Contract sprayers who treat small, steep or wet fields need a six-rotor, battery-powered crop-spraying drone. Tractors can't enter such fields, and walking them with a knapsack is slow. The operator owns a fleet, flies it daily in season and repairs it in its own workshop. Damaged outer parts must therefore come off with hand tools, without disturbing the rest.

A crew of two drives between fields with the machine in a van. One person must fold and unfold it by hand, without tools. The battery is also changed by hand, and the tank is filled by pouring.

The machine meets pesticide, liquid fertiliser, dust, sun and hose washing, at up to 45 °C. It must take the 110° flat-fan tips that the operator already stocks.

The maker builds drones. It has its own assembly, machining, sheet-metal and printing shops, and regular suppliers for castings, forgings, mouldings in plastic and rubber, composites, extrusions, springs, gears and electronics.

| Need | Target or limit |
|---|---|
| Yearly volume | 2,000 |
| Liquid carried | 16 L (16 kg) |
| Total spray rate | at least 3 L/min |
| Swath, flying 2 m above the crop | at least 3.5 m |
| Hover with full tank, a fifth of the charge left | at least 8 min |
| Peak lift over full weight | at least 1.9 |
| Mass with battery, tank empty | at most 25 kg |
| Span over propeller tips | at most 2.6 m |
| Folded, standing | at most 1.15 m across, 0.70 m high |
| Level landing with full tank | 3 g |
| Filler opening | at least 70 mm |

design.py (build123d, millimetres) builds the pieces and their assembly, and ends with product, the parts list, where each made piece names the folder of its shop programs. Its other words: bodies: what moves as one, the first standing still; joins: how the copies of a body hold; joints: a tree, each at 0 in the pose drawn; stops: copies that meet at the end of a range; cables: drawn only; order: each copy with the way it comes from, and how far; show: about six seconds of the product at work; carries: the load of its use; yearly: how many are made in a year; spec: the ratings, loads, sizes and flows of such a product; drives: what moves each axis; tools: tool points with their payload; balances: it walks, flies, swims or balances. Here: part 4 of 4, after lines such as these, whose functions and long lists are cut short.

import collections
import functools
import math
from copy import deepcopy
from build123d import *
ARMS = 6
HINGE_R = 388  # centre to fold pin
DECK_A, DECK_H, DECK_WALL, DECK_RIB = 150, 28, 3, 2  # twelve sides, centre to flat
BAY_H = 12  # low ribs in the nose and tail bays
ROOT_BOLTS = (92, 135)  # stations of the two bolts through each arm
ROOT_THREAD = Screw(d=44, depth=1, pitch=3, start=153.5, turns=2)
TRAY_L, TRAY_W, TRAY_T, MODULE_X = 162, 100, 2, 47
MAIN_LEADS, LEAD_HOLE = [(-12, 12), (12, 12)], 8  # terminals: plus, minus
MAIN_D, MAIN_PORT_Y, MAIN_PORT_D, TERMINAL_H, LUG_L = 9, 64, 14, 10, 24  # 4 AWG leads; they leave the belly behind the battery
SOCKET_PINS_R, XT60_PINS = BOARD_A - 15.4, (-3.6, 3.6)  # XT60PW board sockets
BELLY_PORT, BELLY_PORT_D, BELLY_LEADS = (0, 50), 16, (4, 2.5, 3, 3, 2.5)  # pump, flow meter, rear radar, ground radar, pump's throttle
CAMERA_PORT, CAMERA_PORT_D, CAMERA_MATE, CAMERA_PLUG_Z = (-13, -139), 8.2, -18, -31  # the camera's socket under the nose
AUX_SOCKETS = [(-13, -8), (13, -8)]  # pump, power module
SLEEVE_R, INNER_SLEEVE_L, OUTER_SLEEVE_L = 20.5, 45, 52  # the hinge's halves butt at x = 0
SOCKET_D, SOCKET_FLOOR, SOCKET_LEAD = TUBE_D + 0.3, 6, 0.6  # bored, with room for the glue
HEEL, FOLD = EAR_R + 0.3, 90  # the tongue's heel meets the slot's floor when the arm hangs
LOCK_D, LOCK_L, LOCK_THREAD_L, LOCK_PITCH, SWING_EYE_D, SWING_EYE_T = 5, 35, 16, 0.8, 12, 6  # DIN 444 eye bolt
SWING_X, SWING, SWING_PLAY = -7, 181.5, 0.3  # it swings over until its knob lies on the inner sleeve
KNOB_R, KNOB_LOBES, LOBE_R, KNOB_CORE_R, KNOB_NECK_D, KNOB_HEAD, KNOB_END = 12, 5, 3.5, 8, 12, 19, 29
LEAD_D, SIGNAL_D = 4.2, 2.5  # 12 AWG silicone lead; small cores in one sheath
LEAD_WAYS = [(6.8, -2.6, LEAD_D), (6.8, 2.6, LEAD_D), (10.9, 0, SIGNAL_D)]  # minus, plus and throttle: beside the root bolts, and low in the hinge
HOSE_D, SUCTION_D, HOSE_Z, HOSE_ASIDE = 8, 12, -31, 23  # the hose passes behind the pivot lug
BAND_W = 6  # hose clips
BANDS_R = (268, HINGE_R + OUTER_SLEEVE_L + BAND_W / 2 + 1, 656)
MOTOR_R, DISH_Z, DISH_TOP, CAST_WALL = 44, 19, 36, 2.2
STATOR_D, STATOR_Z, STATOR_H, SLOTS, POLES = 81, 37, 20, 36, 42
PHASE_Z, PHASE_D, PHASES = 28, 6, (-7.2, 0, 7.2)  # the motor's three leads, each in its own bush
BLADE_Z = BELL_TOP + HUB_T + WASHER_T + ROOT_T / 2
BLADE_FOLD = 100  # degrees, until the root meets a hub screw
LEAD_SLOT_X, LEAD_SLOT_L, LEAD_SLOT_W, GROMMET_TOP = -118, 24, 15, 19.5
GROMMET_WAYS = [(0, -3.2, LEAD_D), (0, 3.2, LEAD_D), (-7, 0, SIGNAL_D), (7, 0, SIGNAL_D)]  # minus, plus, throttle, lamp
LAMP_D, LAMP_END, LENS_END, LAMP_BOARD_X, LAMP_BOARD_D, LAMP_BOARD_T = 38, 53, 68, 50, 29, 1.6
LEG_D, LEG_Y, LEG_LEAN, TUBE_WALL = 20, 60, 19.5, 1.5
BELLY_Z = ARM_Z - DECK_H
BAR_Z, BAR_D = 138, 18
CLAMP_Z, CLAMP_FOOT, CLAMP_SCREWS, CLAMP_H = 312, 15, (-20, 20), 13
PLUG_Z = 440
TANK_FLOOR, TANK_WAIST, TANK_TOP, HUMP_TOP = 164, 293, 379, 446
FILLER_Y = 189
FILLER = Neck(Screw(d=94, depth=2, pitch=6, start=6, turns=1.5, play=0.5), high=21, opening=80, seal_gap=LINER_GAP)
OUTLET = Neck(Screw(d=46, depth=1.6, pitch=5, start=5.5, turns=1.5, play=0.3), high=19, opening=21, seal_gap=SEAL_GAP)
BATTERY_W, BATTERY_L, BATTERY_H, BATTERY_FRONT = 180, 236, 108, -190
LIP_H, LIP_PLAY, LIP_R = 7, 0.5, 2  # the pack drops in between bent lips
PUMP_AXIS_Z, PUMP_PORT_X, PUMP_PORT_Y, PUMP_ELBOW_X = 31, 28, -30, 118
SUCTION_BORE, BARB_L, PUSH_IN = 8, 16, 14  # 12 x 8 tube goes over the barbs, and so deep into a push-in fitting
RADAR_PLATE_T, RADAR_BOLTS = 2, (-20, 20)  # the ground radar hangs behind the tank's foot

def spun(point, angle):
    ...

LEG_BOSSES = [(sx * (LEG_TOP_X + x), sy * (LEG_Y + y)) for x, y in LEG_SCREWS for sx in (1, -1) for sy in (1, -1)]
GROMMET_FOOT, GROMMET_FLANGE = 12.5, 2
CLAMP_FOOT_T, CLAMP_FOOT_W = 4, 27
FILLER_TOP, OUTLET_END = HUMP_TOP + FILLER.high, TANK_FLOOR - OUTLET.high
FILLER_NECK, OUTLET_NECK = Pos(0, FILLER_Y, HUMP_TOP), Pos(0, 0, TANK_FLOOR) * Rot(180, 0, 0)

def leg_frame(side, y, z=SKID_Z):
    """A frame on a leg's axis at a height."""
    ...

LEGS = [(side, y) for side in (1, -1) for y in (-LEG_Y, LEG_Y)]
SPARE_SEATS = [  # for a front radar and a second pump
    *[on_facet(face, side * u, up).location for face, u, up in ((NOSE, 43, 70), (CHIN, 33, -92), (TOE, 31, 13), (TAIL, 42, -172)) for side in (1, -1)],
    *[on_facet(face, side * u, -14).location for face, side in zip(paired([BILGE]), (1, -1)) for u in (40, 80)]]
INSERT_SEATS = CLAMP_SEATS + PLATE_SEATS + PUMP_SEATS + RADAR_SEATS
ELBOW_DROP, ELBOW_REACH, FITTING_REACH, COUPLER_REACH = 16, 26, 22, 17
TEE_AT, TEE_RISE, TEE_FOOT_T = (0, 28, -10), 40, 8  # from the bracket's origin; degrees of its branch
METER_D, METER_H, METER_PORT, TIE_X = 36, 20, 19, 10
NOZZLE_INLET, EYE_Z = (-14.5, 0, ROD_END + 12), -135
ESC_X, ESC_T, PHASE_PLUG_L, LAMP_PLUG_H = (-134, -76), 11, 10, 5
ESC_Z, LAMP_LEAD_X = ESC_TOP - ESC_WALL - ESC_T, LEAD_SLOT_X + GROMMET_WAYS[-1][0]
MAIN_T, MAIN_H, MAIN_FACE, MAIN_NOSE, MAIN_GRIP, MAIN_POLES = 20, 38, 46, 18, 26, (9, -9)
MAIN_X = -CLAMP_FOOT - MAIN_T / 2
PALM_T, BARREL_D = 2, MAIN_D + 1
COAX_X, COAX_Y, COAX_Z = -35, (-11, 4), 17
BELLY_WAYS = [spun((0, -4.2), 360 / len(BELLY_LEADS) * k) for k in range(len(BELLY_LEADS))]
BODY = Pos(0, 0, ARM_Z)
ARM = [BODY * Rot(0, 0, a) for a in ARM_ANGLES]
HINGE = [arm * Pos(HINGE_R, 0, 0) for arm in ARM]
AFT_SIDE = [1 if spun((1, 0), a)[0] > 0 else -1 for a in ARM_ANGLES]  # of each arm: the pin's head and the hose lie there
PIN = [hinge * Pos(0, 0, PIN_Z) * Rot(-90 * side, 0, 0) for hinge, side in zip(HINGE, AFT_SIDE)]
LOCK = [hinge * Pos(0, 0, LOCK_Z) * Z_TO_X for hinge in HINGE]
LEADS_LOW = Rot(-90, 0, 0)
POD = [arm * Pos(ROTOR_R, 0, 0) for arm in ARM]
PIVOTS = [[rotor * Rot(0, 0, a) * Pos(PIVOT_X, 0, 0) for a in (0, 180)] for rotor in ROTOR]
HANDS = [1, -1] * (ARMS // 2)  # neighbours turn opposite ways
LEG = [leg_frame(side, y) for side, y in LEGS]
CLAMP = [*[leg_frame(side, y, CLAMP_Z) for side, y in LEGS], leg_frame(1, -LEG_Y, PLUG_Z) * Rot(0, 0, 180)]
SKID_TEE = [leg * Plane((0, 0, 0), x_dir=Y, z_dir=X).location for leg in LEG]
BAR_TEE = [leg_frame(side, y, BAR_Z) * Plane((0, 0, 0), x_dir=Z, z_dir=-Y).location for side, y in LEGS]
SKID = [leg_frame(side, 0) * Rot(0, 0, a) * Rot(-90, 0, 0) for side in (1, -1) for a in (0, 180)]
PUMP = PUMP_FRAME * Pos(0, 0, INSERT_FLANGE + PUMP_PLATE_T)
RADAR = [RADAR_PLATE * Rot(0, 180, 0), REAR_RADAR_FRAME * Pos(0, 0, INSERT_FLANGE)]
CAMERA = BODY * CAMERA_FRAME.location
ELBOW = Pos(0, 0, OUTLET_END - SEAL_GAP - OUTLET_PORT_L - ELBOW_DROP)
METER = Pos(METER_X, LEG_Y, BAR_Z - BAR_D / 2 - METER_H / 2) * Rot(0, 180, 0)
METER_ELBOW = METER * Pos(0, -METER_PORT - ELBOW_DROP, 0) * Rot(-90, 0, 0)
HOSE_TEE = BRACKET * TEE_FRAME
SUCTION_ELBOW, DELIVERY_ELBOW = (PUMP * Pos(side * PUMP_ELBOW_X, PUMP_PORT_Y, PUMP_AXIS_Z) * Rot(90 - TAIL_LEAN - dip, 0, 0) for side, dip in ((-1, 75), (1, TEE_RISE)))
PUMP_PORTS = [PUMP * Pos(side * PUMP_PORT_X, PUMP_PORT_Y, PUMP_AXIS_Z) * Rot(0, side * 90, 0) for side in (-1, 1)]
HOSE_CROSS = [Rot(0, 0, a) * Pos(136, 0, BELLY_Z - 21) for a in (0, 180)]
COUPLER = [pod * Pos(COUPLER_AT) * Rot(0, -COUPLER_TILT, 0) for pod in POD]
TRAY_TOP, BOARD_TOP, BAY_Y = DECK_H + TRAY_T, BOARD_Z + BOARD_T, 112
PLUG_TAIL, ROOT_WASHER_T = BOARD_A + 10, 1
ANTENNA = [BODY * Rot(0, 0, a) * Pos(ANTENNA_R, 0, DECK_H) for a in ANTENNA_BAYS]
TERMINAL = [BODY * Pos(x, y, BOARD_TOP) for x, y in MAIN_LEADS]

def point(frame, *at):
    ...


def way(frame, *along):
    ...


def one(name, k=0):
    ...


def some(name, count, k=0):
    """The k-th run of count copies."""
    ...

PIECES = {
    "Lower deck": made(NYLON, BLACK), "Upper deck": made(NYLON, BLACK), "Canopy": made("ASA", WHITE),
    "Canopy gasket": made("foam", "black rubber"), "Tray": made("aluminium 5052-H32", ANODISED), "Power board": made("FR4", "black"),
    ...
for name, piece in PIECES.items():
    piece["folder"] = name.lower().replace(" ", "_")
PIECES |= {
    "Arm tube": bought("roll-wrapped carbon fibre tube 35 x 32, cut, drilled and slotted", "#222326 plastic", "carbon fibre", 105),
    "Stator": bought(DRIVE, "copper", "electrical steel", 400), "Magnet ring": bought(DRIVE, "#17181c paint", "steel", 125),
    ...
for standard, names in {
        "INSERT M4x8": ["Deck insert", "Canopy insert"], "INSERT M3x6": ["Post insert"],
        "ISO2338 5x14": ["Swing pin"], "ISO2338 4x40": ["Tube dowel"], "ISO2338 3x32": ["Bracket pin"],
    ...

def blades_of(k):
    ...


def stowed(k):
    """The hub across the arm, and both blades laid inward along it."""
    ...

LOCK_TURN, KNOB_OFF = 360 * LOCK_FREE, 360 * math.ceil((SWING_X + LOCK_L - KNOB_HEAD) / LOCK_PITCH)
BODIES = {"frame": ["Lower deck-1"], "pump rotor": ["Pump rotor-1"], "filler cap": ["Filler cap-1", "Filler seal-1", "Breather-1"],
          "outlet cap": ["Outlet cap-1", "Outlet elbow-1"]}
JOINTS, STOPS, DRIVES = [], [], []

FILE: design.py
# Every screw without a lock nut gets thread locker; only those of the rotors and their clamps are listed
JOINS = [
    *[[name, "Lower deck-1", "press"] for name in [*some("Deck insert", len(LEG_BOSSES)), *some("Post insert", 4)]],  # knurled and heat-set
    *[[name, "Upper deck-1", "press"] for name in [*some("Post insert", 4, 1), *some("Canopy insert", 4)]],  # knurled and heat-set
    *[[name, "Lower deck-1", "press"] for name in [*some("Lead grommet", 2), "Belly grommet-1"]],  # held by their lips
    *[[name, "Tank-1", "press"] for name in [*some("Tank insert", len(INSERT_SEATS)), *some("Spare insert", len(SPARE_SEATS))]],  # pressed in hot
    ["Bracket pin-1", "Rear bar-1", "press"],  # an m6 pin in a hole reamed under size
    ["Vent-1", "Canopy-1", "snap"], ["Breather-1", "Filler cap-1", "snap"], ["Filler seal-1", "Filler cap-1", "press"], ["Filter-1", "Tank-1", "press"],
    *[[name, "Power board-1", "solder"] for name in [*some("Motor socket", ARMS), *some("Auxiliary plug", 2), *some("Main terminal", 2)]],
    *[[name, "Tray-1", "glue"] for name in ("Flight controller-1", "Power module-1", "Receiver-1")],  # foam tape
    *[[name, "Upper deck-1", "glue"] for name in ("Antenna box-1", "Bus hub-1", *some("Satellite antenna", 2))],  # foam tape
    ["Camera socket-1", "Lower deck-1", "glue"], ["Camera plug-1", "Camera socket-1", "press"],  # bedded in sealant; parted by hand
    *[[one("Pump hose", i), other, "press"] for i, elbow in enumerate(("Suction elbow-1", "Delivery elbow-1")) for other in ("Pump-1", elbow)],
    *[[one("Hose clamp", i), one("Pump hose", i), "crimp"] for i in range(2)],
    ["Canopy gasket-1", "Upper deck-1", "glue"], *[[name, "Battery plate-1", "glue"] for name in some("Battery pad", 3)],
    *[[name, other, "tie"] for name in some("Battery strap", 2) for other in ("Battery-1", "Battery plate-1")], ["Leg clamp-5", "Leg-1", "clamp"],
    *[[name, other, "tie"] for name in some("Meter tie", 2) for other in ("Flow meter-1", "Rear bar-1")],
    ["Battery plug-1", "Main socket-1", "press"], *[[one("Motor plug", k), one("Motor socket", k), "press"] for k in range(ARMS)]]  # sprung contacts, parted by hand
for i, (side, y) in enumerate(LEGS):
    bar, skid_name = "Front bar-1" if y < 0 else "Rear bar-1", one("Skid", i // 2)
    JOINS += [[one("Leg clamp", i), one("Leg", i), "clamp"], [one("Skid foam", i), skid_name, "press"], [one("Skid plug", i), skid_name, "press"],
              *[[one(half, i), held, "clamp"] for half in ("Bar tee cap", "Bar tee base") for held in (one("Leg", i), bar)],
              *[[half, one("Leg", i), "clamp"] for half in some("Skid tee", 2, i)]]
for k in range(ARMS):
    n, own = k + 1, functools.partial(one, k=k)
    (inner_band, *outer_bands), (inner_dowel, outer_dowel) = some("Hose clip", len(BANDS_R), k), some("Tube dowel", 2, k)
    BODIES |= {
        f"arm {n}": [*map(own, ("Outer hinge", "Arm tube", "Motor mount", "Clamp cap", "Controller cover", "Motor controller",
                                "Cover strap", "Tube grommet", "Phase plug", "Lamp plug", "Stator", "Wave washer", "Lamp body", "Lamp board", "Hose eye",
                                "Lamp lens", "Nozzle foot", "Soft link", "Nozzle rod", "Nozzle body", "Nozzle cap", "Hose coupler")),
                     *some("Pinch screw", 4, k), *some("Lead bush", len(PHASES), k), *outer_bands, outer_dowel,
                     *[c for name in ("Strap screw", "Bearing outer ring", "Foot screw") for c in some(name, 2, k)]],
        f"rotor {n}": [*map(own, ("Bell", "Magnet ring", "Shaft", "Shaft spacer", "Shaft washer", "Shaft screw", "Propeller hub", "Bridge")),
                       *some("Hub screw", 4, k), *[c for name in ("Bearing inner ring", "Blade bolt",
                           "Pivot bush", "Blade washer", "Spring washer") for c in some(name, 2, k)]],
        f"swing bolt {n}": [own("Swing bolt")], f"lock {n}": [own("Lock knob"), own("Knob nut")], f"root cap {n}": [own("Root cap")],
        f"blade {n}a": blades_of(k)[:1], f"blade {n}b": blades_of(k)[1:]}
    JOINS += [
        [inner_band, own("Inner arm"), "press"], *[[name, own("Arm tube"), "press"] for name in outer_bands], [own("Hose eye"), own("Nozzle rod"), "tie"],
        *[[own("Inner hinge"), name, "glue"] for name in (own("Inner arm"), inner_dowel)], *[[own("Outer hinge"), name, "glue"] for name in (own("Arm tube"), outer_dowel)],
        [own("Knob nut"), own("Lock knob"), "press"], [own("Swing pin"), own("Inner hinge"), "press"],  # an m6 pin in a hole reamed under size
        [own("Arm bung"), own("Inner arm"), "press"], [own("Tube grommet"), own("Arm tube"), "press"],
        *[[own(name), own("Motor controller"), "press"] for name in ("Phase plug", "Lamp plug")],  # sprung contacts, parted by hand
        *[[own(half), own("Arm tube"), "clamp"] for half in ("Motor mount", "Clamp cap", "Controller cover", "Cover strap")],
        [own("Motor controller"), own("Controller cover"), "glue"], [own("Stator"), own("Motor mount"), "glue"],
        [own("Magnet ring"), own("Bell"), "glue"], [own("Shaft"), own("Bell"), "press"],  # the fit centres the bell; the shaft screw clamps it
        [one("Bearing outer ring", 2 * k), own("Motor mount"), "press"],  # the upper ring slides in its seat
        [own("Shaft screw"), own("Shaft"), "glue"], *[[bolt, own("Propeller hub"), "glue"] for bolt in some("Blade bolt", 2, k)],  # thread locker
        *[[bolt, own("Bell"), "glue"] for bolt in some("Hub screw", 4, k)], *[[bolt, own("Motor mount"), "glue"] for bolt in some("Pinch screw", 4, k)],  # thread locker
        *[[bush, own("Motor mount"), "press"] for bush in some("Lead bush", len(PHASES), k)], [own("Root seal"), own("Inner arm"), "press"],
        [own("Lamp body"), own("Arm tube"), "glue"], [own("Lamp board"), own("Lamp body"), "glue"], [own("Lamp lens"), own("Lamp body"), "glue"],
        [own("Soft link"), own("Nozzle foot"), "press"], [own("Soft link"), own("Nozzle rod"), "press"], [own("Nozzle body"), own("Nozzle rod"), "glue"]]
    JOINTS += [
        {"name": f"fold {n}", "type": "hinge", "on": "frame", "moves": f"arm {n}", "at": point(PIN[k], 0, 0, 0), "axis": way(ARM[k], 0, 1, 0),
         "range": [0, FOLD], "after": {**stowed(k), f"lock {n}": LOCK_TURN, f"swing {n}": SWING}, "holds_by": [own("Lock knob"), own("Outer hinge")]},
        {"name": f"swing {n}", "type": "hinge", "on": "frame", "moves": f"swing bolt {n}", "at": point(LOCK[k], 0, 0, SWING_X), "axis": way(ARM[k], 0, -1, 0),
         "range": [0, SWING], "after": {f"lock {n}": LOCK_TURN}, "holds_by": "hand"},
        {"name": f"lock {n}", "type": "screw", "on": f"swing bolt {n}", "moves": f"lock {n}", "at": point(LOCK[k], 0, 0, KNOB_HEAD), "axis": way(ARM[k], 1, 0, 0),
         "pitch": LOCK_PITCH, "range": [0, KNOB_OFF], "comes_out": True, "holds_by": [own("Lock knob"), own("Outer hinge")]},
        {"name": f"root cap {n}", "type": "screw", "on": "frame", "moves": f"root cap {n}", "at": point(ARM[k], ROOT_THREAD.start, 0, 0),
         "axis": way(ARM[k], 1, 0, 0), "pitch": ROOT_THREAD.pitch,
         "range": [0, 360 * (ROOT_THREAD.turns + 2)], "comes_out": True, "holds_by": [own("Root seal"), own("Root cap")]},
        {"name": f"rotor {n}", "type": "hinge", "on": f"arm {n}", "moves": f"rotor {n}", "at": point(POD[k], 0, 0, STATOR_Z), "axis": [0, 0, HANDS[k]]},
        *[{"name": f"blade {n}{ab}", "type": "hinge", "on": f"rotor {n}", "moves": f"blade {n}{ab}",
           "at": point(pivot, 0, 0, BLADE_Z), "axis": [0, 0, 1], "range": [-BLADE_FOLD, BLADE_FOLD],
           "holds_by": [washer, wing]} for ab, pivot, washer, wing in zip("ab", PIVOTS[k], some("Spring washer", 2, k), blades_of(k))]]
    STOPS += [*[{"joint": f"fold {n}", "at": at, "between": [own("Outer hinge"), own("Inner hinge")]} for at in (0, FOLD)],
              {"joint": f"swing {n}", "at": 0, "between": [own("Swing bolt"), own("Outer hinge")]},
              {"joint": f"swing {n}", "at": SWING, "between": [own("Lock knob"), own("Inner hinge")]}]
    # A rotor lifts 6.4 kgf at 2,850 rpm and 2.3 N m, which is hover with a full tank, and 14 kgf at 4,200 rpm and 5 N m.
    DRIVES += [{"joint": f"rotor {n}", "by": [own("Stator"), own("Magnet ring")], "rated": 2.5, "peak": 5, "speed": 4200 * 6}]  # direct drive, 0.095 N m per A
for name, neck, place, pressed in (("filler", FILLER, FILLER_NECK, ["Filler seal-1", "Tank-1"]), ("outlet", OUTLET, OUTLET_NECK, ["Outlet seal-1", "Outlet cap-1"])):
    JOINTS += [{"name": name, "type": "screw", "on": "frame", "moves": f"{name} cap", "at": point(place, 0, 0, neck.thread.start), "axis": way(place, 0, 0, 1),
                "pitch": neck.thread.pitch, "range": [0, 360 * (neck.thread.turns + 1)], "comes_out": True, "holds_by": pressed}]
JOINTS += [{"name": "pump", "type": "hinge", "on": "frame", "moves": "pump rotor", "at": point(PUMP, 0, 30, PUMP_AXIS_Z), "axis": way(PUMP, 0, 1, 0)}]
# The six tips pass 2.9 L/min at 2 bar and 3.5 L/min at 3 bar.
DRIVES += [{"joint": "pump", "by": ["Pump-1", "Pump rotor-1"], "rated": 0.15, "peak": 0.3, "speed": 3500 * 6}]


# ---------------------------------------------------------------- order of assembly
def put(copies, come_from=None, travel=30, **more):
    step = {"put": [copies] if isinstance(copies, str) else list(copies), **more}
    return step | ({"from": list(come_from), "travel": travel} if come_from else {})


def screwed(copy, k, screw, on_thread, along_arm):
    """Slid along the k-th arm, then screwed home."""
    return put(copy, path=[[travel * v for v in way(ARM[k], 1, 0, 0)] for travel in (on_thread, along_arm)], lead=screw.pitch, at=point(HINGE[k], 0, 0, 0))


def on_neck(copy, neck, place):
    return put(copy, way(place, 0, 0, 1), neck.high, lead=neck.thread.pitch, at=point(place, 0, 0, 0))


def group(name, steps, come_from, travel):
    return [{"group": name, "steps": steps}, put("@" + name, come_from, travel)]


UP, DOWN = (0, 0, 1), (0, 0, -1)
ORDER = [
    put("Lower deck-1"), put(some("Deck insert", len(LEG_BOSSES)), DOWN, 12), put(some("Post insert", 4), UP, 40),
    put([*some("Lead grommet", 2), "Belly grommet-1"], DOWN, 10),
    *group("power board", [put("Power board-1"), put([*some("Motor socket", ARMS), *some("Auxiliary plug", 2), *some("Main terminal", 2)], UP)], UP, 40),
    put(some("Post screw", 4), UP), put(some("Main lug", 2), UP), put(some("Terminal screw", 2), UP),
    put("Upper deck-1", UP, 40), put([*some("Post insert", 4, 1), *some("Canopy insert", 4)], UP, 10), put("Camera socket-1", DOWN, 40)]
for i in range(len(LEGS)):
    down_leg = way(LEG[i], 0, 0, -1)
    ORDER += [put(one("Leg socket", i), DOWN), put(some("Socket screw", 4, i), DOWN, 14), put(one("Leg", i), down_leg, 60),
              put(one("Leg bolt", i), way(LEG[i], 0, -1, 0), 38), put(one("Leg nut", i), way(LEG[i], 0, 1, 0), 12)]
for i in (4, 0, 1, 2, 3):
    ORDER += [put(one("Leg clamp", i), way(CLAMP[i], 0, 0, -1), 470), put(one("Clamp screw", i), way(CLAMP[i], 0, -1, 0), 20),
              put(one("Clamp nut", i), way(CLAMP[i], 0, 1, 0), 10)]
ORDER += [put("Main socket-1", way(CLAMP[4], -1, 0, 0)), put(some("Tank screw", 2, 4), way(CLAMP[4], 1, 0, 0), 14)]
for k in range(ARMS):
    own, out, aft = functools.partial(one, k=k), way(ARM[k], 1, 0, 0), way(PIN[k], 0, 0, 1)
    (inner_band, *outer_bands), (inner_dowel, outer_dowel) = some("Hose clip", len(BANDS_R), k), some("Tube dowel", 2, k)
    ORDER += [
        *group(f"inner arm {k + 1}", [put(own("Inner arm")), put(own("Arm bung"), out, 10)], out, 100),
        put(some("Crush sleeve", 2, k), UP, 60),
        put(some("Root washer", 4, k)[::2], UP, 10), put(some("Root bolt", 2, k), UP, 70),
        put(some("Root washer", 4, k)[1::2], DOWN, 10), put(some("Root nut", 2, k), DOWN, 10),
        put(own("Root seal"), out, 230), screwed(own("Root cap"), k, ROOT_THREAD, 15, 230), put(inner_band, out, 130),
        put(own("Inner hinge"), out, 45), put(inner_dowel, aft, 45),
        *group(f"outer arm {k + 1}", [put(own("Outer hinge")), put(own("Arm tube"), out, 55), put(outer_dowel, aft, 45)], out, 30),
        put(own("Hinge pin"), aft, 35), put(own("Pin nut"), way(PIN[k], 0, 0, -1), 12), put(own("Swing bolt"), UP, 20), put(own("Swing pin"), aft, 20),
        *group(f"knob {k + 1}", [put(own("Lock knob")), put(own("Knob nut"), out, 15)], out, 25),
        put(outer_bands, out, 430), put(own("Tube grommet"), UP, 10),
        {"group": f"bell {k + 1}", "steps": [put(own("Bell")), put(own("Shaft"), UP, 50), put(own("Magnet ring"), DOWN)]},
        *group(f"motor {k + 1}", [
            put(own("Motor mount")), put(some("Lead bush", len(PHASES), k), way(ARM[k], -1, 0, 0), 10),
            put([one("Bearing outer ring", 2 * k), one("Bearing inner ring", 2 * k)], DOWN, 35), put(own("Shaft spacer"), UP, 35), put(own("Wave washer"), UP, 15),
            put([one("Bearing outer ring", 2 * k + 1), one("Bearing inner ring", 2 * k + 1)], UP, 15),
            put(own("Stator"), UP), put(f"@bell {k + 1}", UP, 45),
            put(own("Shaft washer"), DOWN), put(own("Shaft screw"), DOWN, 35)], UP, 30),
        put(own("Clamp cap"), DOWN), put(some("Pinch screw", 4, k), DOWN, 20),
        *group(f"controller {k + 1}", [
            put(own("Motor controller")), put(own("Phase plug"), out, 10), put(own("Lamp plug"), DOWN, 10), put(own("Controller cover"), UP, 45)], UP, 30),
        put(own("Cover strap"), DOWN), put(some("Strap screw", 2, k), DOWN, 15),
        *group(f"lamp {k + 1}", [put(own("Lamp body")), put(own("Lamp board"), out, 10), put(own("Lamp lens"), out, 10)], out, 15),
        put(own("Nozzle foot"), DOWN), put(some("Foot screw", 2, k), DOWN, 12), put(own("Soft link"), DOWN, 25), put(own("Nozzle rod"), DOWN, 25),
        put([own("Nozzle body"), own("Nozzle cap")], DOWN, 20), put(own("Hose coupler"), DOWN), put(own("Hose eye"), in_place="tied")]
ORDER += [put(one("Motor plug", k), path=[[8 * v for v in way(ARM[k], 1, 0, 0)], [0, 0, 45]]) for k in range(ARMS)]
ORDER += [
    *group("tank", [
        put("Tank-1"),
        *[put(one(name, i), way(seat, 0, 0, 1), 14) for name, seats in (("Tank insert", INSERT_SEATS), ("Spare insert", SPARE_SEATS)) for i, seat in enumerate(seats)],
        put("Filter-1", DOWN, 55), put("Outlet seal-1", DOWN, 10),
        on_neck("Outlet cap-1", OUTLET, OUTLET_NECK), put("Outlet elbow-1", DOWN, 12),
        {"group": "filler cap", "steps": [put("Filler cap-1"), put("Filler seal-1", DOWN, 25), put("Breather-1", UP, 10)]}, on_neck("@filler cap", FILLER, FILLER_NECK),
        put("Battery plate-1", UP, 80), put(some("Battery plate washer", 4), UP, 5), put(some("Battery plate screw", 4), UP, 15), put(some("Battery pad", 3), UP, 10),
        put("Pump plate-1", way(PUMP, 0, 0, 1)), put(some("Pump plate screw", 4), way(PUMP, 0, 0, 1), 15),
        put(["Pump-1", "Pump rotor-1"], way(PUMP, 0, 0, 1)), put(some("Pump screw", 4), way(PUMP, 0, 0, 1), 12),
        put("Radar-2", way(RADAR[1], 0, 0, 1)), put(some("Rear radar screw", 4), way(RADAR[1], 0, 0, 1), 15)], DOWN, 480),
    *[put(some("Tank screw", 2, i), way(CLAMP[i], 1, 0, 0), 16) for i in range(len(LEGS))]]
ORDER += [{"group": "rear bar", "steps": [
    put("Rear bar-1"), put("Bar bracket-1", (-1, 0, 0), 120), put("Bracket pin-1", UP, 35), put("Hose tee-1", (0, 1, 0), 20), put(some("Bracket screw", 2), (0, -1, 0), 40)]}]
for i, bar in enumerate(("Front bar-1", "@rear bar")):
    ends, outward = (i, i + 2), (0, 2 * i - 1, 0)
    inner, outer = ([one("Bar tee cap" if (way(BAR_TEE[j], 0, 0, 1)[1] * outward[1] > 0) == out else "Bar tee base", j) for j in ends] for out in (False, True))
    ORDER += [put(inner, [-v for v in outward], 15), put(bar, outward, 40), put(outer, outward, 20),
              *[put(some("Bar tee screw", 2, j), path=[[20 * v for v in way(BAR_TEE[j], 0, 0, 1)], [80 * LEGS[j][0], 0, 0]]) for j in ends]]
for s in range(2):
    tees, out = (2 * s, 2 * s + 1), way(SKID_TEE[2 * s], 0, 0, 1)
    back = [-v for v in out]
    ORDER += [put([one("Skid tee", 2 * i + 1) for i in tees], back, 20), put(one("Skid", s), out), put([one("Skid tee", 2 * i) for i in tees], out, 20),
              put([*some("Skid tee screw", 4, s), *some("Skid bolt", 2, s)], out, 40), put([*some("Skid tee nut", 4, s), *some("Skid nut", 2, s)], back, 14),
              *[put(one(name, i), way(SKID[i], 0, 0, 1), travel) for i in tees for name, travel in (("Skid foam", 180), ("Skid plug", 15))]]
ORDER += [
    *group("flow meter", [put("Flow meter-1"), put("Meter elbow-1", (0, -1, 0), 12)], DOWN, 30), put(some("Meter tie", 2), in_place="tied"),
    *[put(name, way(port, 0, 0, 1), travel) for i, (port, elbow) in enumerate(zip(PUMP_PORTS, ("Suction elbow-1", "Delivery elbow-1")))
      for name, travel in ((one("Pump hose", i), 20), (one("Hose clamp", i), 65), (elbow, 20))],
    *group("ground radar", [put("Radar plate-1"), put("Radar-1", DOWN), put(some("Ground radar screw", 4), DOWN, 25), put(some("Radar nut", 4), UP, 10)], DOWN, 20),
    put(some("Radar bolt", 2), DOWN, 35),
    *[put(nut, path=[[0, 0, 12], [2 * x, 0, 0], [0, -60, 0], [0, 0, -150]]) for nut, x in zip(some("Radar nut", 2, 2), RADAR_BOLTS)],
    *[put(one("Hose cross", i), way(HOSE_CROSS[i], 1, 0, 0), 40) for i in range(2)],
    put("Tray-1", UP), put(some("Post screw", 4, 1), UP, 12), put(["Flight controller-1", "Power module-1", "Receiver-1", "Antenna box-1", "Bus hub-1"], UP),
    put(some("Satellite antenna", 2), UP), put("Canopy gasket-1", UP),
    *group("canopy", [put("Canopy-1"), put("Vent-1", UP, 10), put(["Camera-1", *some("Camera lamp", 2)], way(CAMERA, 0, 0, 1), 15),
                      put(some("Camera screw", 2), way(CAMERA, 0, 0, -1), 12)], UP, 100),
    put(some("Canopy screw", 4), UP, 45), put("Camera plug-1", DOWN, 20),
    put("Battery-1", path=[[0, 0, LIP_H + 0.5], [0, -260, 0]]), put(some("Battery strap", 2), in_place="tied"), put("Battery plug-1", (0, -1, 0), 22)]
for k in range(ARMS):  # blades are paired by moment to 3 g mm, and each propeller is balanced whole on its pilot hole, as is each bell with its magnets
    ORDER += [
        *group(f"propeller {k + 1}", [
            put(one("Propeller hub", k)), put(some("Pivot bush", 2, k), UP, 15), put(some("Blade washer", 2, k), UP, 15), put(blades_of(k), UP),
            put(some("Spring washer", 2, k), UP, 10), put(one("Bridge", k), UP, 10), put(some("Blade bolt", 2, k), UP, 25)], UP, 30),
        put(some("Hub screw", 4, k), UP, 30)]

# ---------------------------------------------------------------- cables and hoses
# Rails
#   44.4 V (50.4 full), 108 A in loaded hover and 350 A for seconds: battery, QS12 anti-spark plug (the isolator), two 4 AWG leads, bolted lugs, power board.
#     The pack's own protection board guards this rail; as on other aircraft, no fuse lies in the rotors' supply.
#   44.4 V, 18 A in loaded hover and 58 A peak, six times: XT60 socket, two 12 AWG leads inside the arm, 80 A motor controller.
#   44.4 V, 1.4 A: fuse F1, XT30, pump.  44.4 V, 0.8 A: fuse F2, XT30, power module.
#   5 V, 3 A: power module to flight controller, and from there to the compass, and through the bus hub to the flow meter.
#   12 V, 3 A: power module to receiver and camera, and through the bus hub to antenna box and radars.
#   12 V, 0.05 A, six times: motor controller to lamp board.
# Drivers and inputs
#   Each rotor: three 12 AWG phase leads (24 A in hover, 53 A peak) on an MR60 plug in its own controller, which takes its throttle from the
#     flight controller by a three-core lead.
#   Pump: its own driver, which takes its throttle from the flight controller by a three-core lead, and stands still without one.
#   Radars, antenna box and flow meter: bus hub.  Camera: receiver, through a plug under the nose.
#   Position and heading: two satellite antennas, each on a coaxial lead to the antenna box. The compass in the left one is the fall-back.
#   Each pair or bundle of small cores is drawn as one cable
#   There are no brakes, encoders or stop button: rotors and pump stop on the radio's disarm command, or when the throttle signal is lost.
def cable(d, finish, *runs):
    """Each run is a body, a frame, and (place, heading) pairs in that frame."""
    return {"d": d, "finish": finish, "through": [[body, point(frame, *at), way(frame, *heading)] for body, frame, *steps in runs for at, heading in steps]}


RED, DARK, GREY, HOSE = "red rubber", "black rubber", "grey rubber", "#e9e9e4 plastic"
WORLD, OUT, IN, AFT, FORE = Location(), (1, 0, 0), (-1, 0, 0), (0, 1, 0), (0, -1, 0)
CABLES = []


COIL_X, COIL_R, COIL_TURNS, COIL_PITCH = OUTER_SLEEVE_L + 14, 8, 3, 52


def inside_arm(k, core):
    """Past the bolts, through bung and hinge, round a loose coil, and up through the grommet into the controller."""
    # The fold draws 33 mm of the 60 that the coil stores. The three are twisted, and braided over at the fold; drawn side by side
    (y, z, _), (x_up, y_up, _) = LEAD_WAYS[core], GROMMET_WAYS[core]
    rise, x_up = 2 * math.pi * COIL_R, LEAD_SLOT_X + x_up
    coil = [((COIL_X + COIL_PITCH * a / 360, y - COIL_R + spun((COIL_R, 0), a)[0], z + spun((COIL_R, 0), a)[1]), (COIL_PITCH, *spun((0, rise), a)))
            for a in range(90, 360 * COIL_TURNS, 90)]
    return [("frame", ARM[k], ((ROOT_BOLTS[0] - 4, y, z), OUT), ((DECK_A, y, z), OUT)),
            ("frame", ARM[k] * Rot(-45, 0, 0), (((DECK_A + HINGE_R - INNER_SLEEVE_L) / 2, y, z), OUT)),
            ("frame", HINGE[k] * LEADS_LOW, ((-INNER_SLEEVE_L, y, z), OUT), ((-SOCKET_FLOOR, y, z), OUT)),
            (f"arm {k + 1}", HINGE[k] * LEADS_LOW, ((SOCKET_FLOOR, y, z), OUT), ((OUTER_SLEEVE_L, y, z), OUT), *coil),
            (f"arm {k + 1}", POD[k], ((x_up - 14, y_up, GROMMET_FOOT - (14 if y_up else 9)), OUT), ((x_up, y_up, GROMMET_FOOT), UP), ((x_up, y_up, ESC_Z), UP))]


PORT_Z = TRAY_TOP + 19
SIGNAL_WAYS = [  # from the flight controller's port, down through the well, to the first three arms; the others lie opposite
    [((16, 41, PORT_Z), AFT), ((16, 60, 33), DOWN), ((26, 42, 18), (0.6, -1, 0)), ((58, 14, 8), (1, -0.4, -0.3))],
    [((10, 41, PORT_Z), AFT), ((10, 57, 33), DOWN), ((24, 60, 10), (1, 0.8, -0.8))],
    [((-16, 41, PORT_Z), AFT), ((-18, 55, 33), DOWN), ((-38, 50, 10), (-1, 0.4, -0.5))]]

for k in range(ARMS):
    arm = f"arm {k + 1}"
    for core, (y, colour) in enumerate(zip(XT60_PINS, (DARK, RED))):
        CABLES.append(cable(LEAD_D, colour, ("frame", ARM[k], ((PLUG_TAIL, y, BOARD_TOP + 4.1), OUT)), *inside_arm(k, core)))
    CABLES.append(cable(SIGNAL_D, GREY, ("frame", BODY * Rot(0, 0, 180 * (k // 3)), *SIGNAL_WAYS[k % 3]), *inside_arm(k, 2)))
    for y in PHASES:
        CABLES.append(cable(LEAD_D, DARK, (arm, POD[k], ((ESC_X[1] + PHASE_PLUG_L, y, ESC_Z + ESC_T / 2), OUT), ((-MOTOR_R - 2, y, PHASE_Z), OUT),
                                           ((5 - MOTOR_R, y, PHASE_Z), OUT), ((-30, y, STATOR_Z - 5.5), (1, 0, 0.9)))))
    CABLES.append(cable(SIGNAL_D, GREY, (arm, POD[k], ((LAMP_LEAD_X, 0, ESC_Z - LAMP_PLUG_H), DOWN), ((LAMP_LEAD_X, 0, GROMMET_FOOT), DOWN),
                                         ((LAMP_LEAD_X + GROMMET_FOOT, 0, 0), OUT), ((LAMP_BOARD_X, 0, 0), OUT))))
    CABLES.append(cable(HOSE_D, HOSE, (arm, COUPLER[k], ((0, 0, PUSH_IN - COUPLER_REACH), DOWN), ((0, 0, -COUPLER_REACH), DOWN)),
                        (arm, POD[k], ((NOZZLE_INLET[0], 0, EYE_Z + 4), DOWN), ((NOZZLE_INLET[0], 0, NOZZLE_INLET[2] - PUSH_IN), DOWN))))

for k, (cross, side) in {0: (0, 0), 1: (0, 1), 5: (0, -1), 3: (1, 0), 4: (1, 1), 2: (1, -1)}.items():  # delivery hoses, from the two four-way fittings
    mouth = ((0, side * FITTING_REACH, 0), (0, side, 0)) if side else ((FITTING_REACH, 0, 0), OUT)
    round_leg = [((8, side * 75, 0), (0, side, 0)), ((-38, side * 140, 0), (-0.2, side, 0))] if side else []
    CABLES.append(cable(HOSE_D, HOSE, ("frame", HOSE_CROSS[cross], mouth, *round_leg),
                        ("frame", ARM[k], *[((BANDS_R[0] + step, 0, HOSE_Z), OUT) for step in (-12, 12)], ((HINGE_R - 28, AFT_SIDE[k] * HOSE_ASIDE, HOSE_Z), OUT)),
                        (f"arm {k + 1}", HINGE[k], ((24, AFT_SIDE[k] * HOSE_ASIDE * 0.7, HOSE_Z), (1, -0.7 * AFT_SIDE[k], 0))),
                        (f"arm {k + 1}", ARM[k], *[((r + step, 0, HOSE_Z), OUT) for r in BANDS_R[1:] for step in (-BAND_W / 2, 5)]),
                        (f"arm {k + 1}", COUPLER[k], ((0, 0, COUPLER_REACH), DOWN), ((0, 0, COUPLER_REACH - PUSH_IN), DOWN))))
for side, cross in zip((1, -1), HOSE_CROSS):  # behind the rear bar, and up behind the rear legs
    along_bar = [((x, LEG_Y + 17, BAR_Z + 3), OUT) for x in (-55, 185)] if side > 0 else [((-185, LEG_Y + TEE_AT[1], BAR_Z + TEE_AT[2]), IN)]
    CABLES.append(cable(HOSE_D, HOSE, ("frame", HOSE_TEE, *[((side * x, 0, 0), (side, 0, 0)) for x in (FITTING_REACH - PUSH_IN, FITTING_REACH)]), ("frame", WORLD, *along_bar),
                        *[("frame", leg_frame(side, LEG_Y + 19, z), ((0, 0, 0), UP)) for z in (190, CLAMP_Z)],
                        ("frame", WORLD, ((side * 173, 72, 380), (0, -0.4, 1)), ((side * 160, 36, 416), (-0.5 * side, -1, 0.6))),
                        ("frame", cross, ((0, 0, -FITTING_REACH), UP), ((0, 0, PUSH_IN - FITTING_REACH), UP))))
CABLES += [  # at the flow meter the tube runs on over the barb; drawn to its tip
    cable(SUCTION_D, HOSE, ("outlet cap", ELBOW, ((ELBOW_REACH, 0, 0), OUT)), ("frame", METER_ELBOW, ((ELBOW_REACH, 0, 0), IN), ((ELBOW_REACH - PUSH_IN, 0, 0), IN))),
    cable(SUCTION_D, HOSE, ("frame", METER, ((0, METER_PORT + BARB_L, 0), AFT)), ("frame", SUCTION_ELBOW, ((0, -ELBOW_REACH, 0), AFT), ((0, PUSH_IN - ELBOW_REACH, 0), AFT))),
    cable(HOSE_D, HOSE, ("frame", DELIVERY_ELBOW, ((0, PUSH_IN - ELBOW_REACH, 0), FORE), ((0, -ELBOW_REACH, 0), FORE)),
          ("frame", HOSE_TEE, ((0, FITTING_REACH, 0), FORE), ((0, FITTING_REACH - PUSH_IN, 0), FORE)))]

MAIN_BEND = MAIN_PORT_Y - MAIN_LEADS[0][1] - LUG_L
for terminal_at, (x, _), pole, level in zip(TERMINAL, MAIN_LEADS, MAIN_POLES[::-1], (462, 476)):  # 4 AWG in black braid, beside and behind the pack's way
    barrel = TERMINAL_H + BARREL_D / 2
    CABLES += [
        cable(MAIN_D, DARK, ("frame", WORLD, ((BATTERY_W / 2, BATTERY_FRONT + 14, PLUG_Z - 8 + pole), (1, 0.3, 0))),
              ("frame", CLAMP[-1], ((MAIN_X, MAIN_FACE + MAIN_GRIP, pole), FORE))),
        cable(MAIN_D, DARK, ("frame", CLAMP[-1], ((MAIN_X, -CLAMP_FOOT_W, pole), FORE)),
              ("frame", WORLD, ((104, 37, level - 8), (-0.45, 1, 0.35)), ((70, MAIN_PORT_Y, level), IN), ((x + 30, MAIN_PORT_Y, level), IN), ((x, MAIN_PORT_Y, level + 30), UP)),
              ("frame", terminal_at, ((0, LUG_L + MAIN_BEND, barrel - MAIN_BEND), UP), ((0, LUG_L, barrel), FORE)))]


def through_belly(i, side, z):
    """Out through the i-th hole of the grommet, aft between the main leads at a height, and over the tank toward one side."""
    x, y = BELLY_PORT[0] + BELLY_WAYS[i][0], BELLY_PORT[1] + BELLY_WAYS[i][1]
    return "frame", WORLD, ((x, y, BELLY_Z + 3), DOWN), ((x, y, BELLY_Z - 2), DOWN), ((x, MAIN_PORT_Y + 2, z), AFT), ((side * 45, 98 + 4 * i, 488), (side, 0.5, -0.2))


def down_the_side(i):
    return "frame", WORLD, ((-108, 130 + 6 * i, 446), (-0.3, 0.2, -1)), ((-116, 140 + 6 * i, 295), DOWN)


def from_hub(x):
    return "frame", BODY, ((x, *HUB_PORT), FORE), ((x, 72, 16), DOWN), ((x, 70, -1), (0, -0.3, -1))


def under_board(x):
    return "frame", BODY, ((x, -72, -4), DOWN), ((x, -58, -18), AFT), ((x, 31, -12.4), AFT)


HUB_PORT, ANTENNA_PORT = (BAY_Y - 25, BAY_H + 19), (-20, 0, 4)
CABLES += [
    cable(BELLY_LEADS[0], DARK, ("frame", BODY, ((*AUX_SOCKETS[0], BOARD_TOP + 20), UP), ((-13, -22, 25), FORE)), under_board(0), through_belly(0, -1, 493),
          down_the_side(0), ("frame", WORLD, ((-88, 168, 222), (0.8, 0.4, -0.7))), ("frame", PUMP, ((25, 0, PUMP_AXIS_Z), IN))),  # the pump's supply
    cable(BELLY_LEADS[4], GREY, ("frame", BODY, ((-5, -41, PORT_Z), FORE), ((-5, -72, 22), DOWN)), under_board(-4), through_belly(4, -1, 498),
          down_the_side(1), ("frame", WORLD, ((-88, 174, 225), (0.8, 0.4, -0.7))), ("frame", PUMP, ((25, 6, PUMP_AXIS_Z), IN))),  # the pump's throttle
    cable(BELLY_LEADS[3], DARK, from_hub(-2.5), through_belly(3, -1, 492), down_the_side(2), ("frame", WORLD, ((-100, 192, 200), (0.4, 0.3, -1)), ((-36, 186, 124), (1, -0.4, -0.5))),
          ("frame", RADAR[0], ((0, 41, 11), FORE))),
    cable(BELLY_LEADS[2], DARK, from_hub(2), through_belly(2, -1, 498),
          ("frame", WORLD, ((-96, 160, 462), (-0.2, 1, -0.5)), ((-80, 232, 425), (0.5, 1, -0.2)), ((-40, 272, 412), OUT)), ("frame", RADAR[1], ((0, 41, 11), FORE))),
    cable(BELLY_LEADS[1], DARK, from_hub(5.5), through_belly(1, 1, 494),  # down the right rear leg and under the bar to the flow meter
          ("frame", WORLD, ((135, 98, 440), (0.5, -0.1, -1)), ((197, 90, 310), (0.35, 0, -1)), ((238, 86, 185), (0.1, 0, -1)), ((214, 86, 126), (-1, -0.2, -0.5)), ((170, 66, 117), (-1, -0.3, 0))),
          ("frame", METER, ((-METER_D / 2, 0, 0), OUT))),
    cable(3, DARK, ("frame", CAMERA, ((0, -5.5, -7), (0, -1, 0))), ("frame", BODY, ((CAMERA_PORT[0], CAMERA_PORT[1] - 7, CAMERA_PLUG_Z), AFT))),
    cable(3, DARK, ("frame", BODY, ((*CAMERA_PORT, DECK_WALL + 3), UP), ((*CAMERA_PORT, 28), UP), ((CAMERA_PORT[0], CAMERA_PORT[1] + 9, 37), AFT),
                    ((-20, -90, 37), (-0.3, 1, 0)), ((-MODULE_X + 6, -31, TRAY_TOP + 11), AFT))),
    cable(3.5, RED, ("frame", BODY, ((*AUX_SOCKETS[1], BOARD_TOP + 20), UP), ((17, -22, 24), (0.3, -1, 0)),
                     ((27, -48, 17), FORE), ((32, -60, 29), UP), ((MODULE_X - 8, -32, TRAY_TOP + 11), AFT))),
    cable(2.5, RED, ("frame", BODY, ((MODULE_X, -32, TRAY_TOP + 11), FORE), ((34, -52, 45), IN), ((19, -41, PORT_Z), AFT))),
    cable(2.5, GREY, ("frame", BODY, ((-MODULE_X, -31, TRAY_TOP + 11), FORE), ((-34, -52, 45), OUT), ((-19, -41, PORT_Z), AFT))),
    cable(2.5, RED, ("frame", BODY, ((MODULE_X, 27, TRAY_TOP + 8), AFT), ((30, 60, 36), (-1, 1, -0.1)), ((14, *HUB_PORT), AFT))),
    cable(2.5, RED, ("frame", BODY, ((MODULE_X + 10, 27, TRAY_TOP + 8), AFT), ((0, 68, 54), IN), ((-MODULE_X, 26, TRAY_TOP + 8), FORE))),
    cable(2.5, GREY, ("frame", BODY, ((0, 41, PORT_Z), AFT), ((-10, *HUB_PORT), AFT))),
    cable(2.5, GREY, ("frame", BODY, ((0, -41, PORT_Z), FORE), ((0, -HUB_PORT[0], HUB_PORT[1]), FORE))),
    cable(3, RED, ("frame", BODY, ((18, *HUB_PORT), FORE), ((30, 30, 48), FORE), ((30, -30, 48), FORE), ((8, -HUB_PORT[0], HUB_PORT[1]), FORE))),  # 12 V and bus to the antenna box
    cable(2.8, DARK, ("frame", BODY, ((COAX_X, COAX_Y[0] - BAY_Y, BAY_H + COAX_Z), IN), ((-50, -109, 34), (-0.2, 1, 0.3)), ((-60, -50, 37), (-0.6, 1, 0))),
          ("frame", ANTENNA[0], (ANTENNA_PORT, OUT))),
    cable(2.8, DARK, ("frame", BODY, ((COAX_X, COAX_Y[1] - BAY_Y, BAY_H + COAX_Z), IN), ((-45, -98, 35), (0, 1, 0.8)), ((-30, -88, 44), OUT), ((60, -56, 38), (1, 0.4, 0))),
          ("frame", ANTENNA[1], (ANTENNA_PORT, OUT))),
    cable(2.5, DARK, ("frame", BODY, ((-13, -41, PORT_Z), FORE), ((-36, -60, 50), IN)), ("frame", ANTENNA[0], ((-17, 0, 11), OUT)))]  # compass

def all_arms(joint, value):
    return {f"{joint} {k + 1}": value for k in range(ARMS)}


FLIGHT = 5 * 360
parked = {joint: value + FLIGHT * joint.startswith("rotor") for k in range(ARMS) for joint, value in stowed(k).items()}
SHOW = [
    {"light": True, "seconds": 0.3},
    {"move": {**all_arms("rotor", FLIGHT), "pump": 2 * FLIGHT}, "seconds": 2.6, "steady": True},
    {"move": {joint: value for joint, value in parked.items() if joint.startswith("rotor")}, "seconds": 0.7},
    {"move": {**{joint: value for joint, value in parked.items() if joint.startswith("blade")}, **all_arms("lock", LOCK_TURN)}, "seconds": 1},
    {"move": all_arms("swing", SWING), "seconds": 0.5},
    {"move": all_arms("fold", FOLD), "seconds": 1.6}]

product = {
    "name": "Six-rotor crop spraying drone, 16 litres", "yearly": 2000, "pieces": PIECES, "bodies": BODIES, "joins": JOINS,
    "joints": JOINTS, "stops": STOPS, "drives": DRIVES,
    "tools": [{"on": "Tank-1", "at": [0, 25, TANK_WAIST], "payload_kg": 16}], "balances": True,
    "carries": [{"on": ["Tank-1"], "newtons": 160}],
    "cables": CABLES, "order": ORDER, "show": SHOW,
    "spec": {"grams": 20000, "volts": 44.4,  # 36 kg at take-off, less 16 kg of liquid
             "loads": [{"on": "Propeller hub-1", "newtons": 147, "way": [0, 0, 1]}],  # peak thrust, for seconds; hover asks 63 N
             "flows": [{"of": "water", "bar": 0.03, "in": [0, FILLER_Y, FILLER_TOP - 5], "out": point(ELBOW, ELBOW_REACH - 2, 0, 0), "bore": 8}]},
}
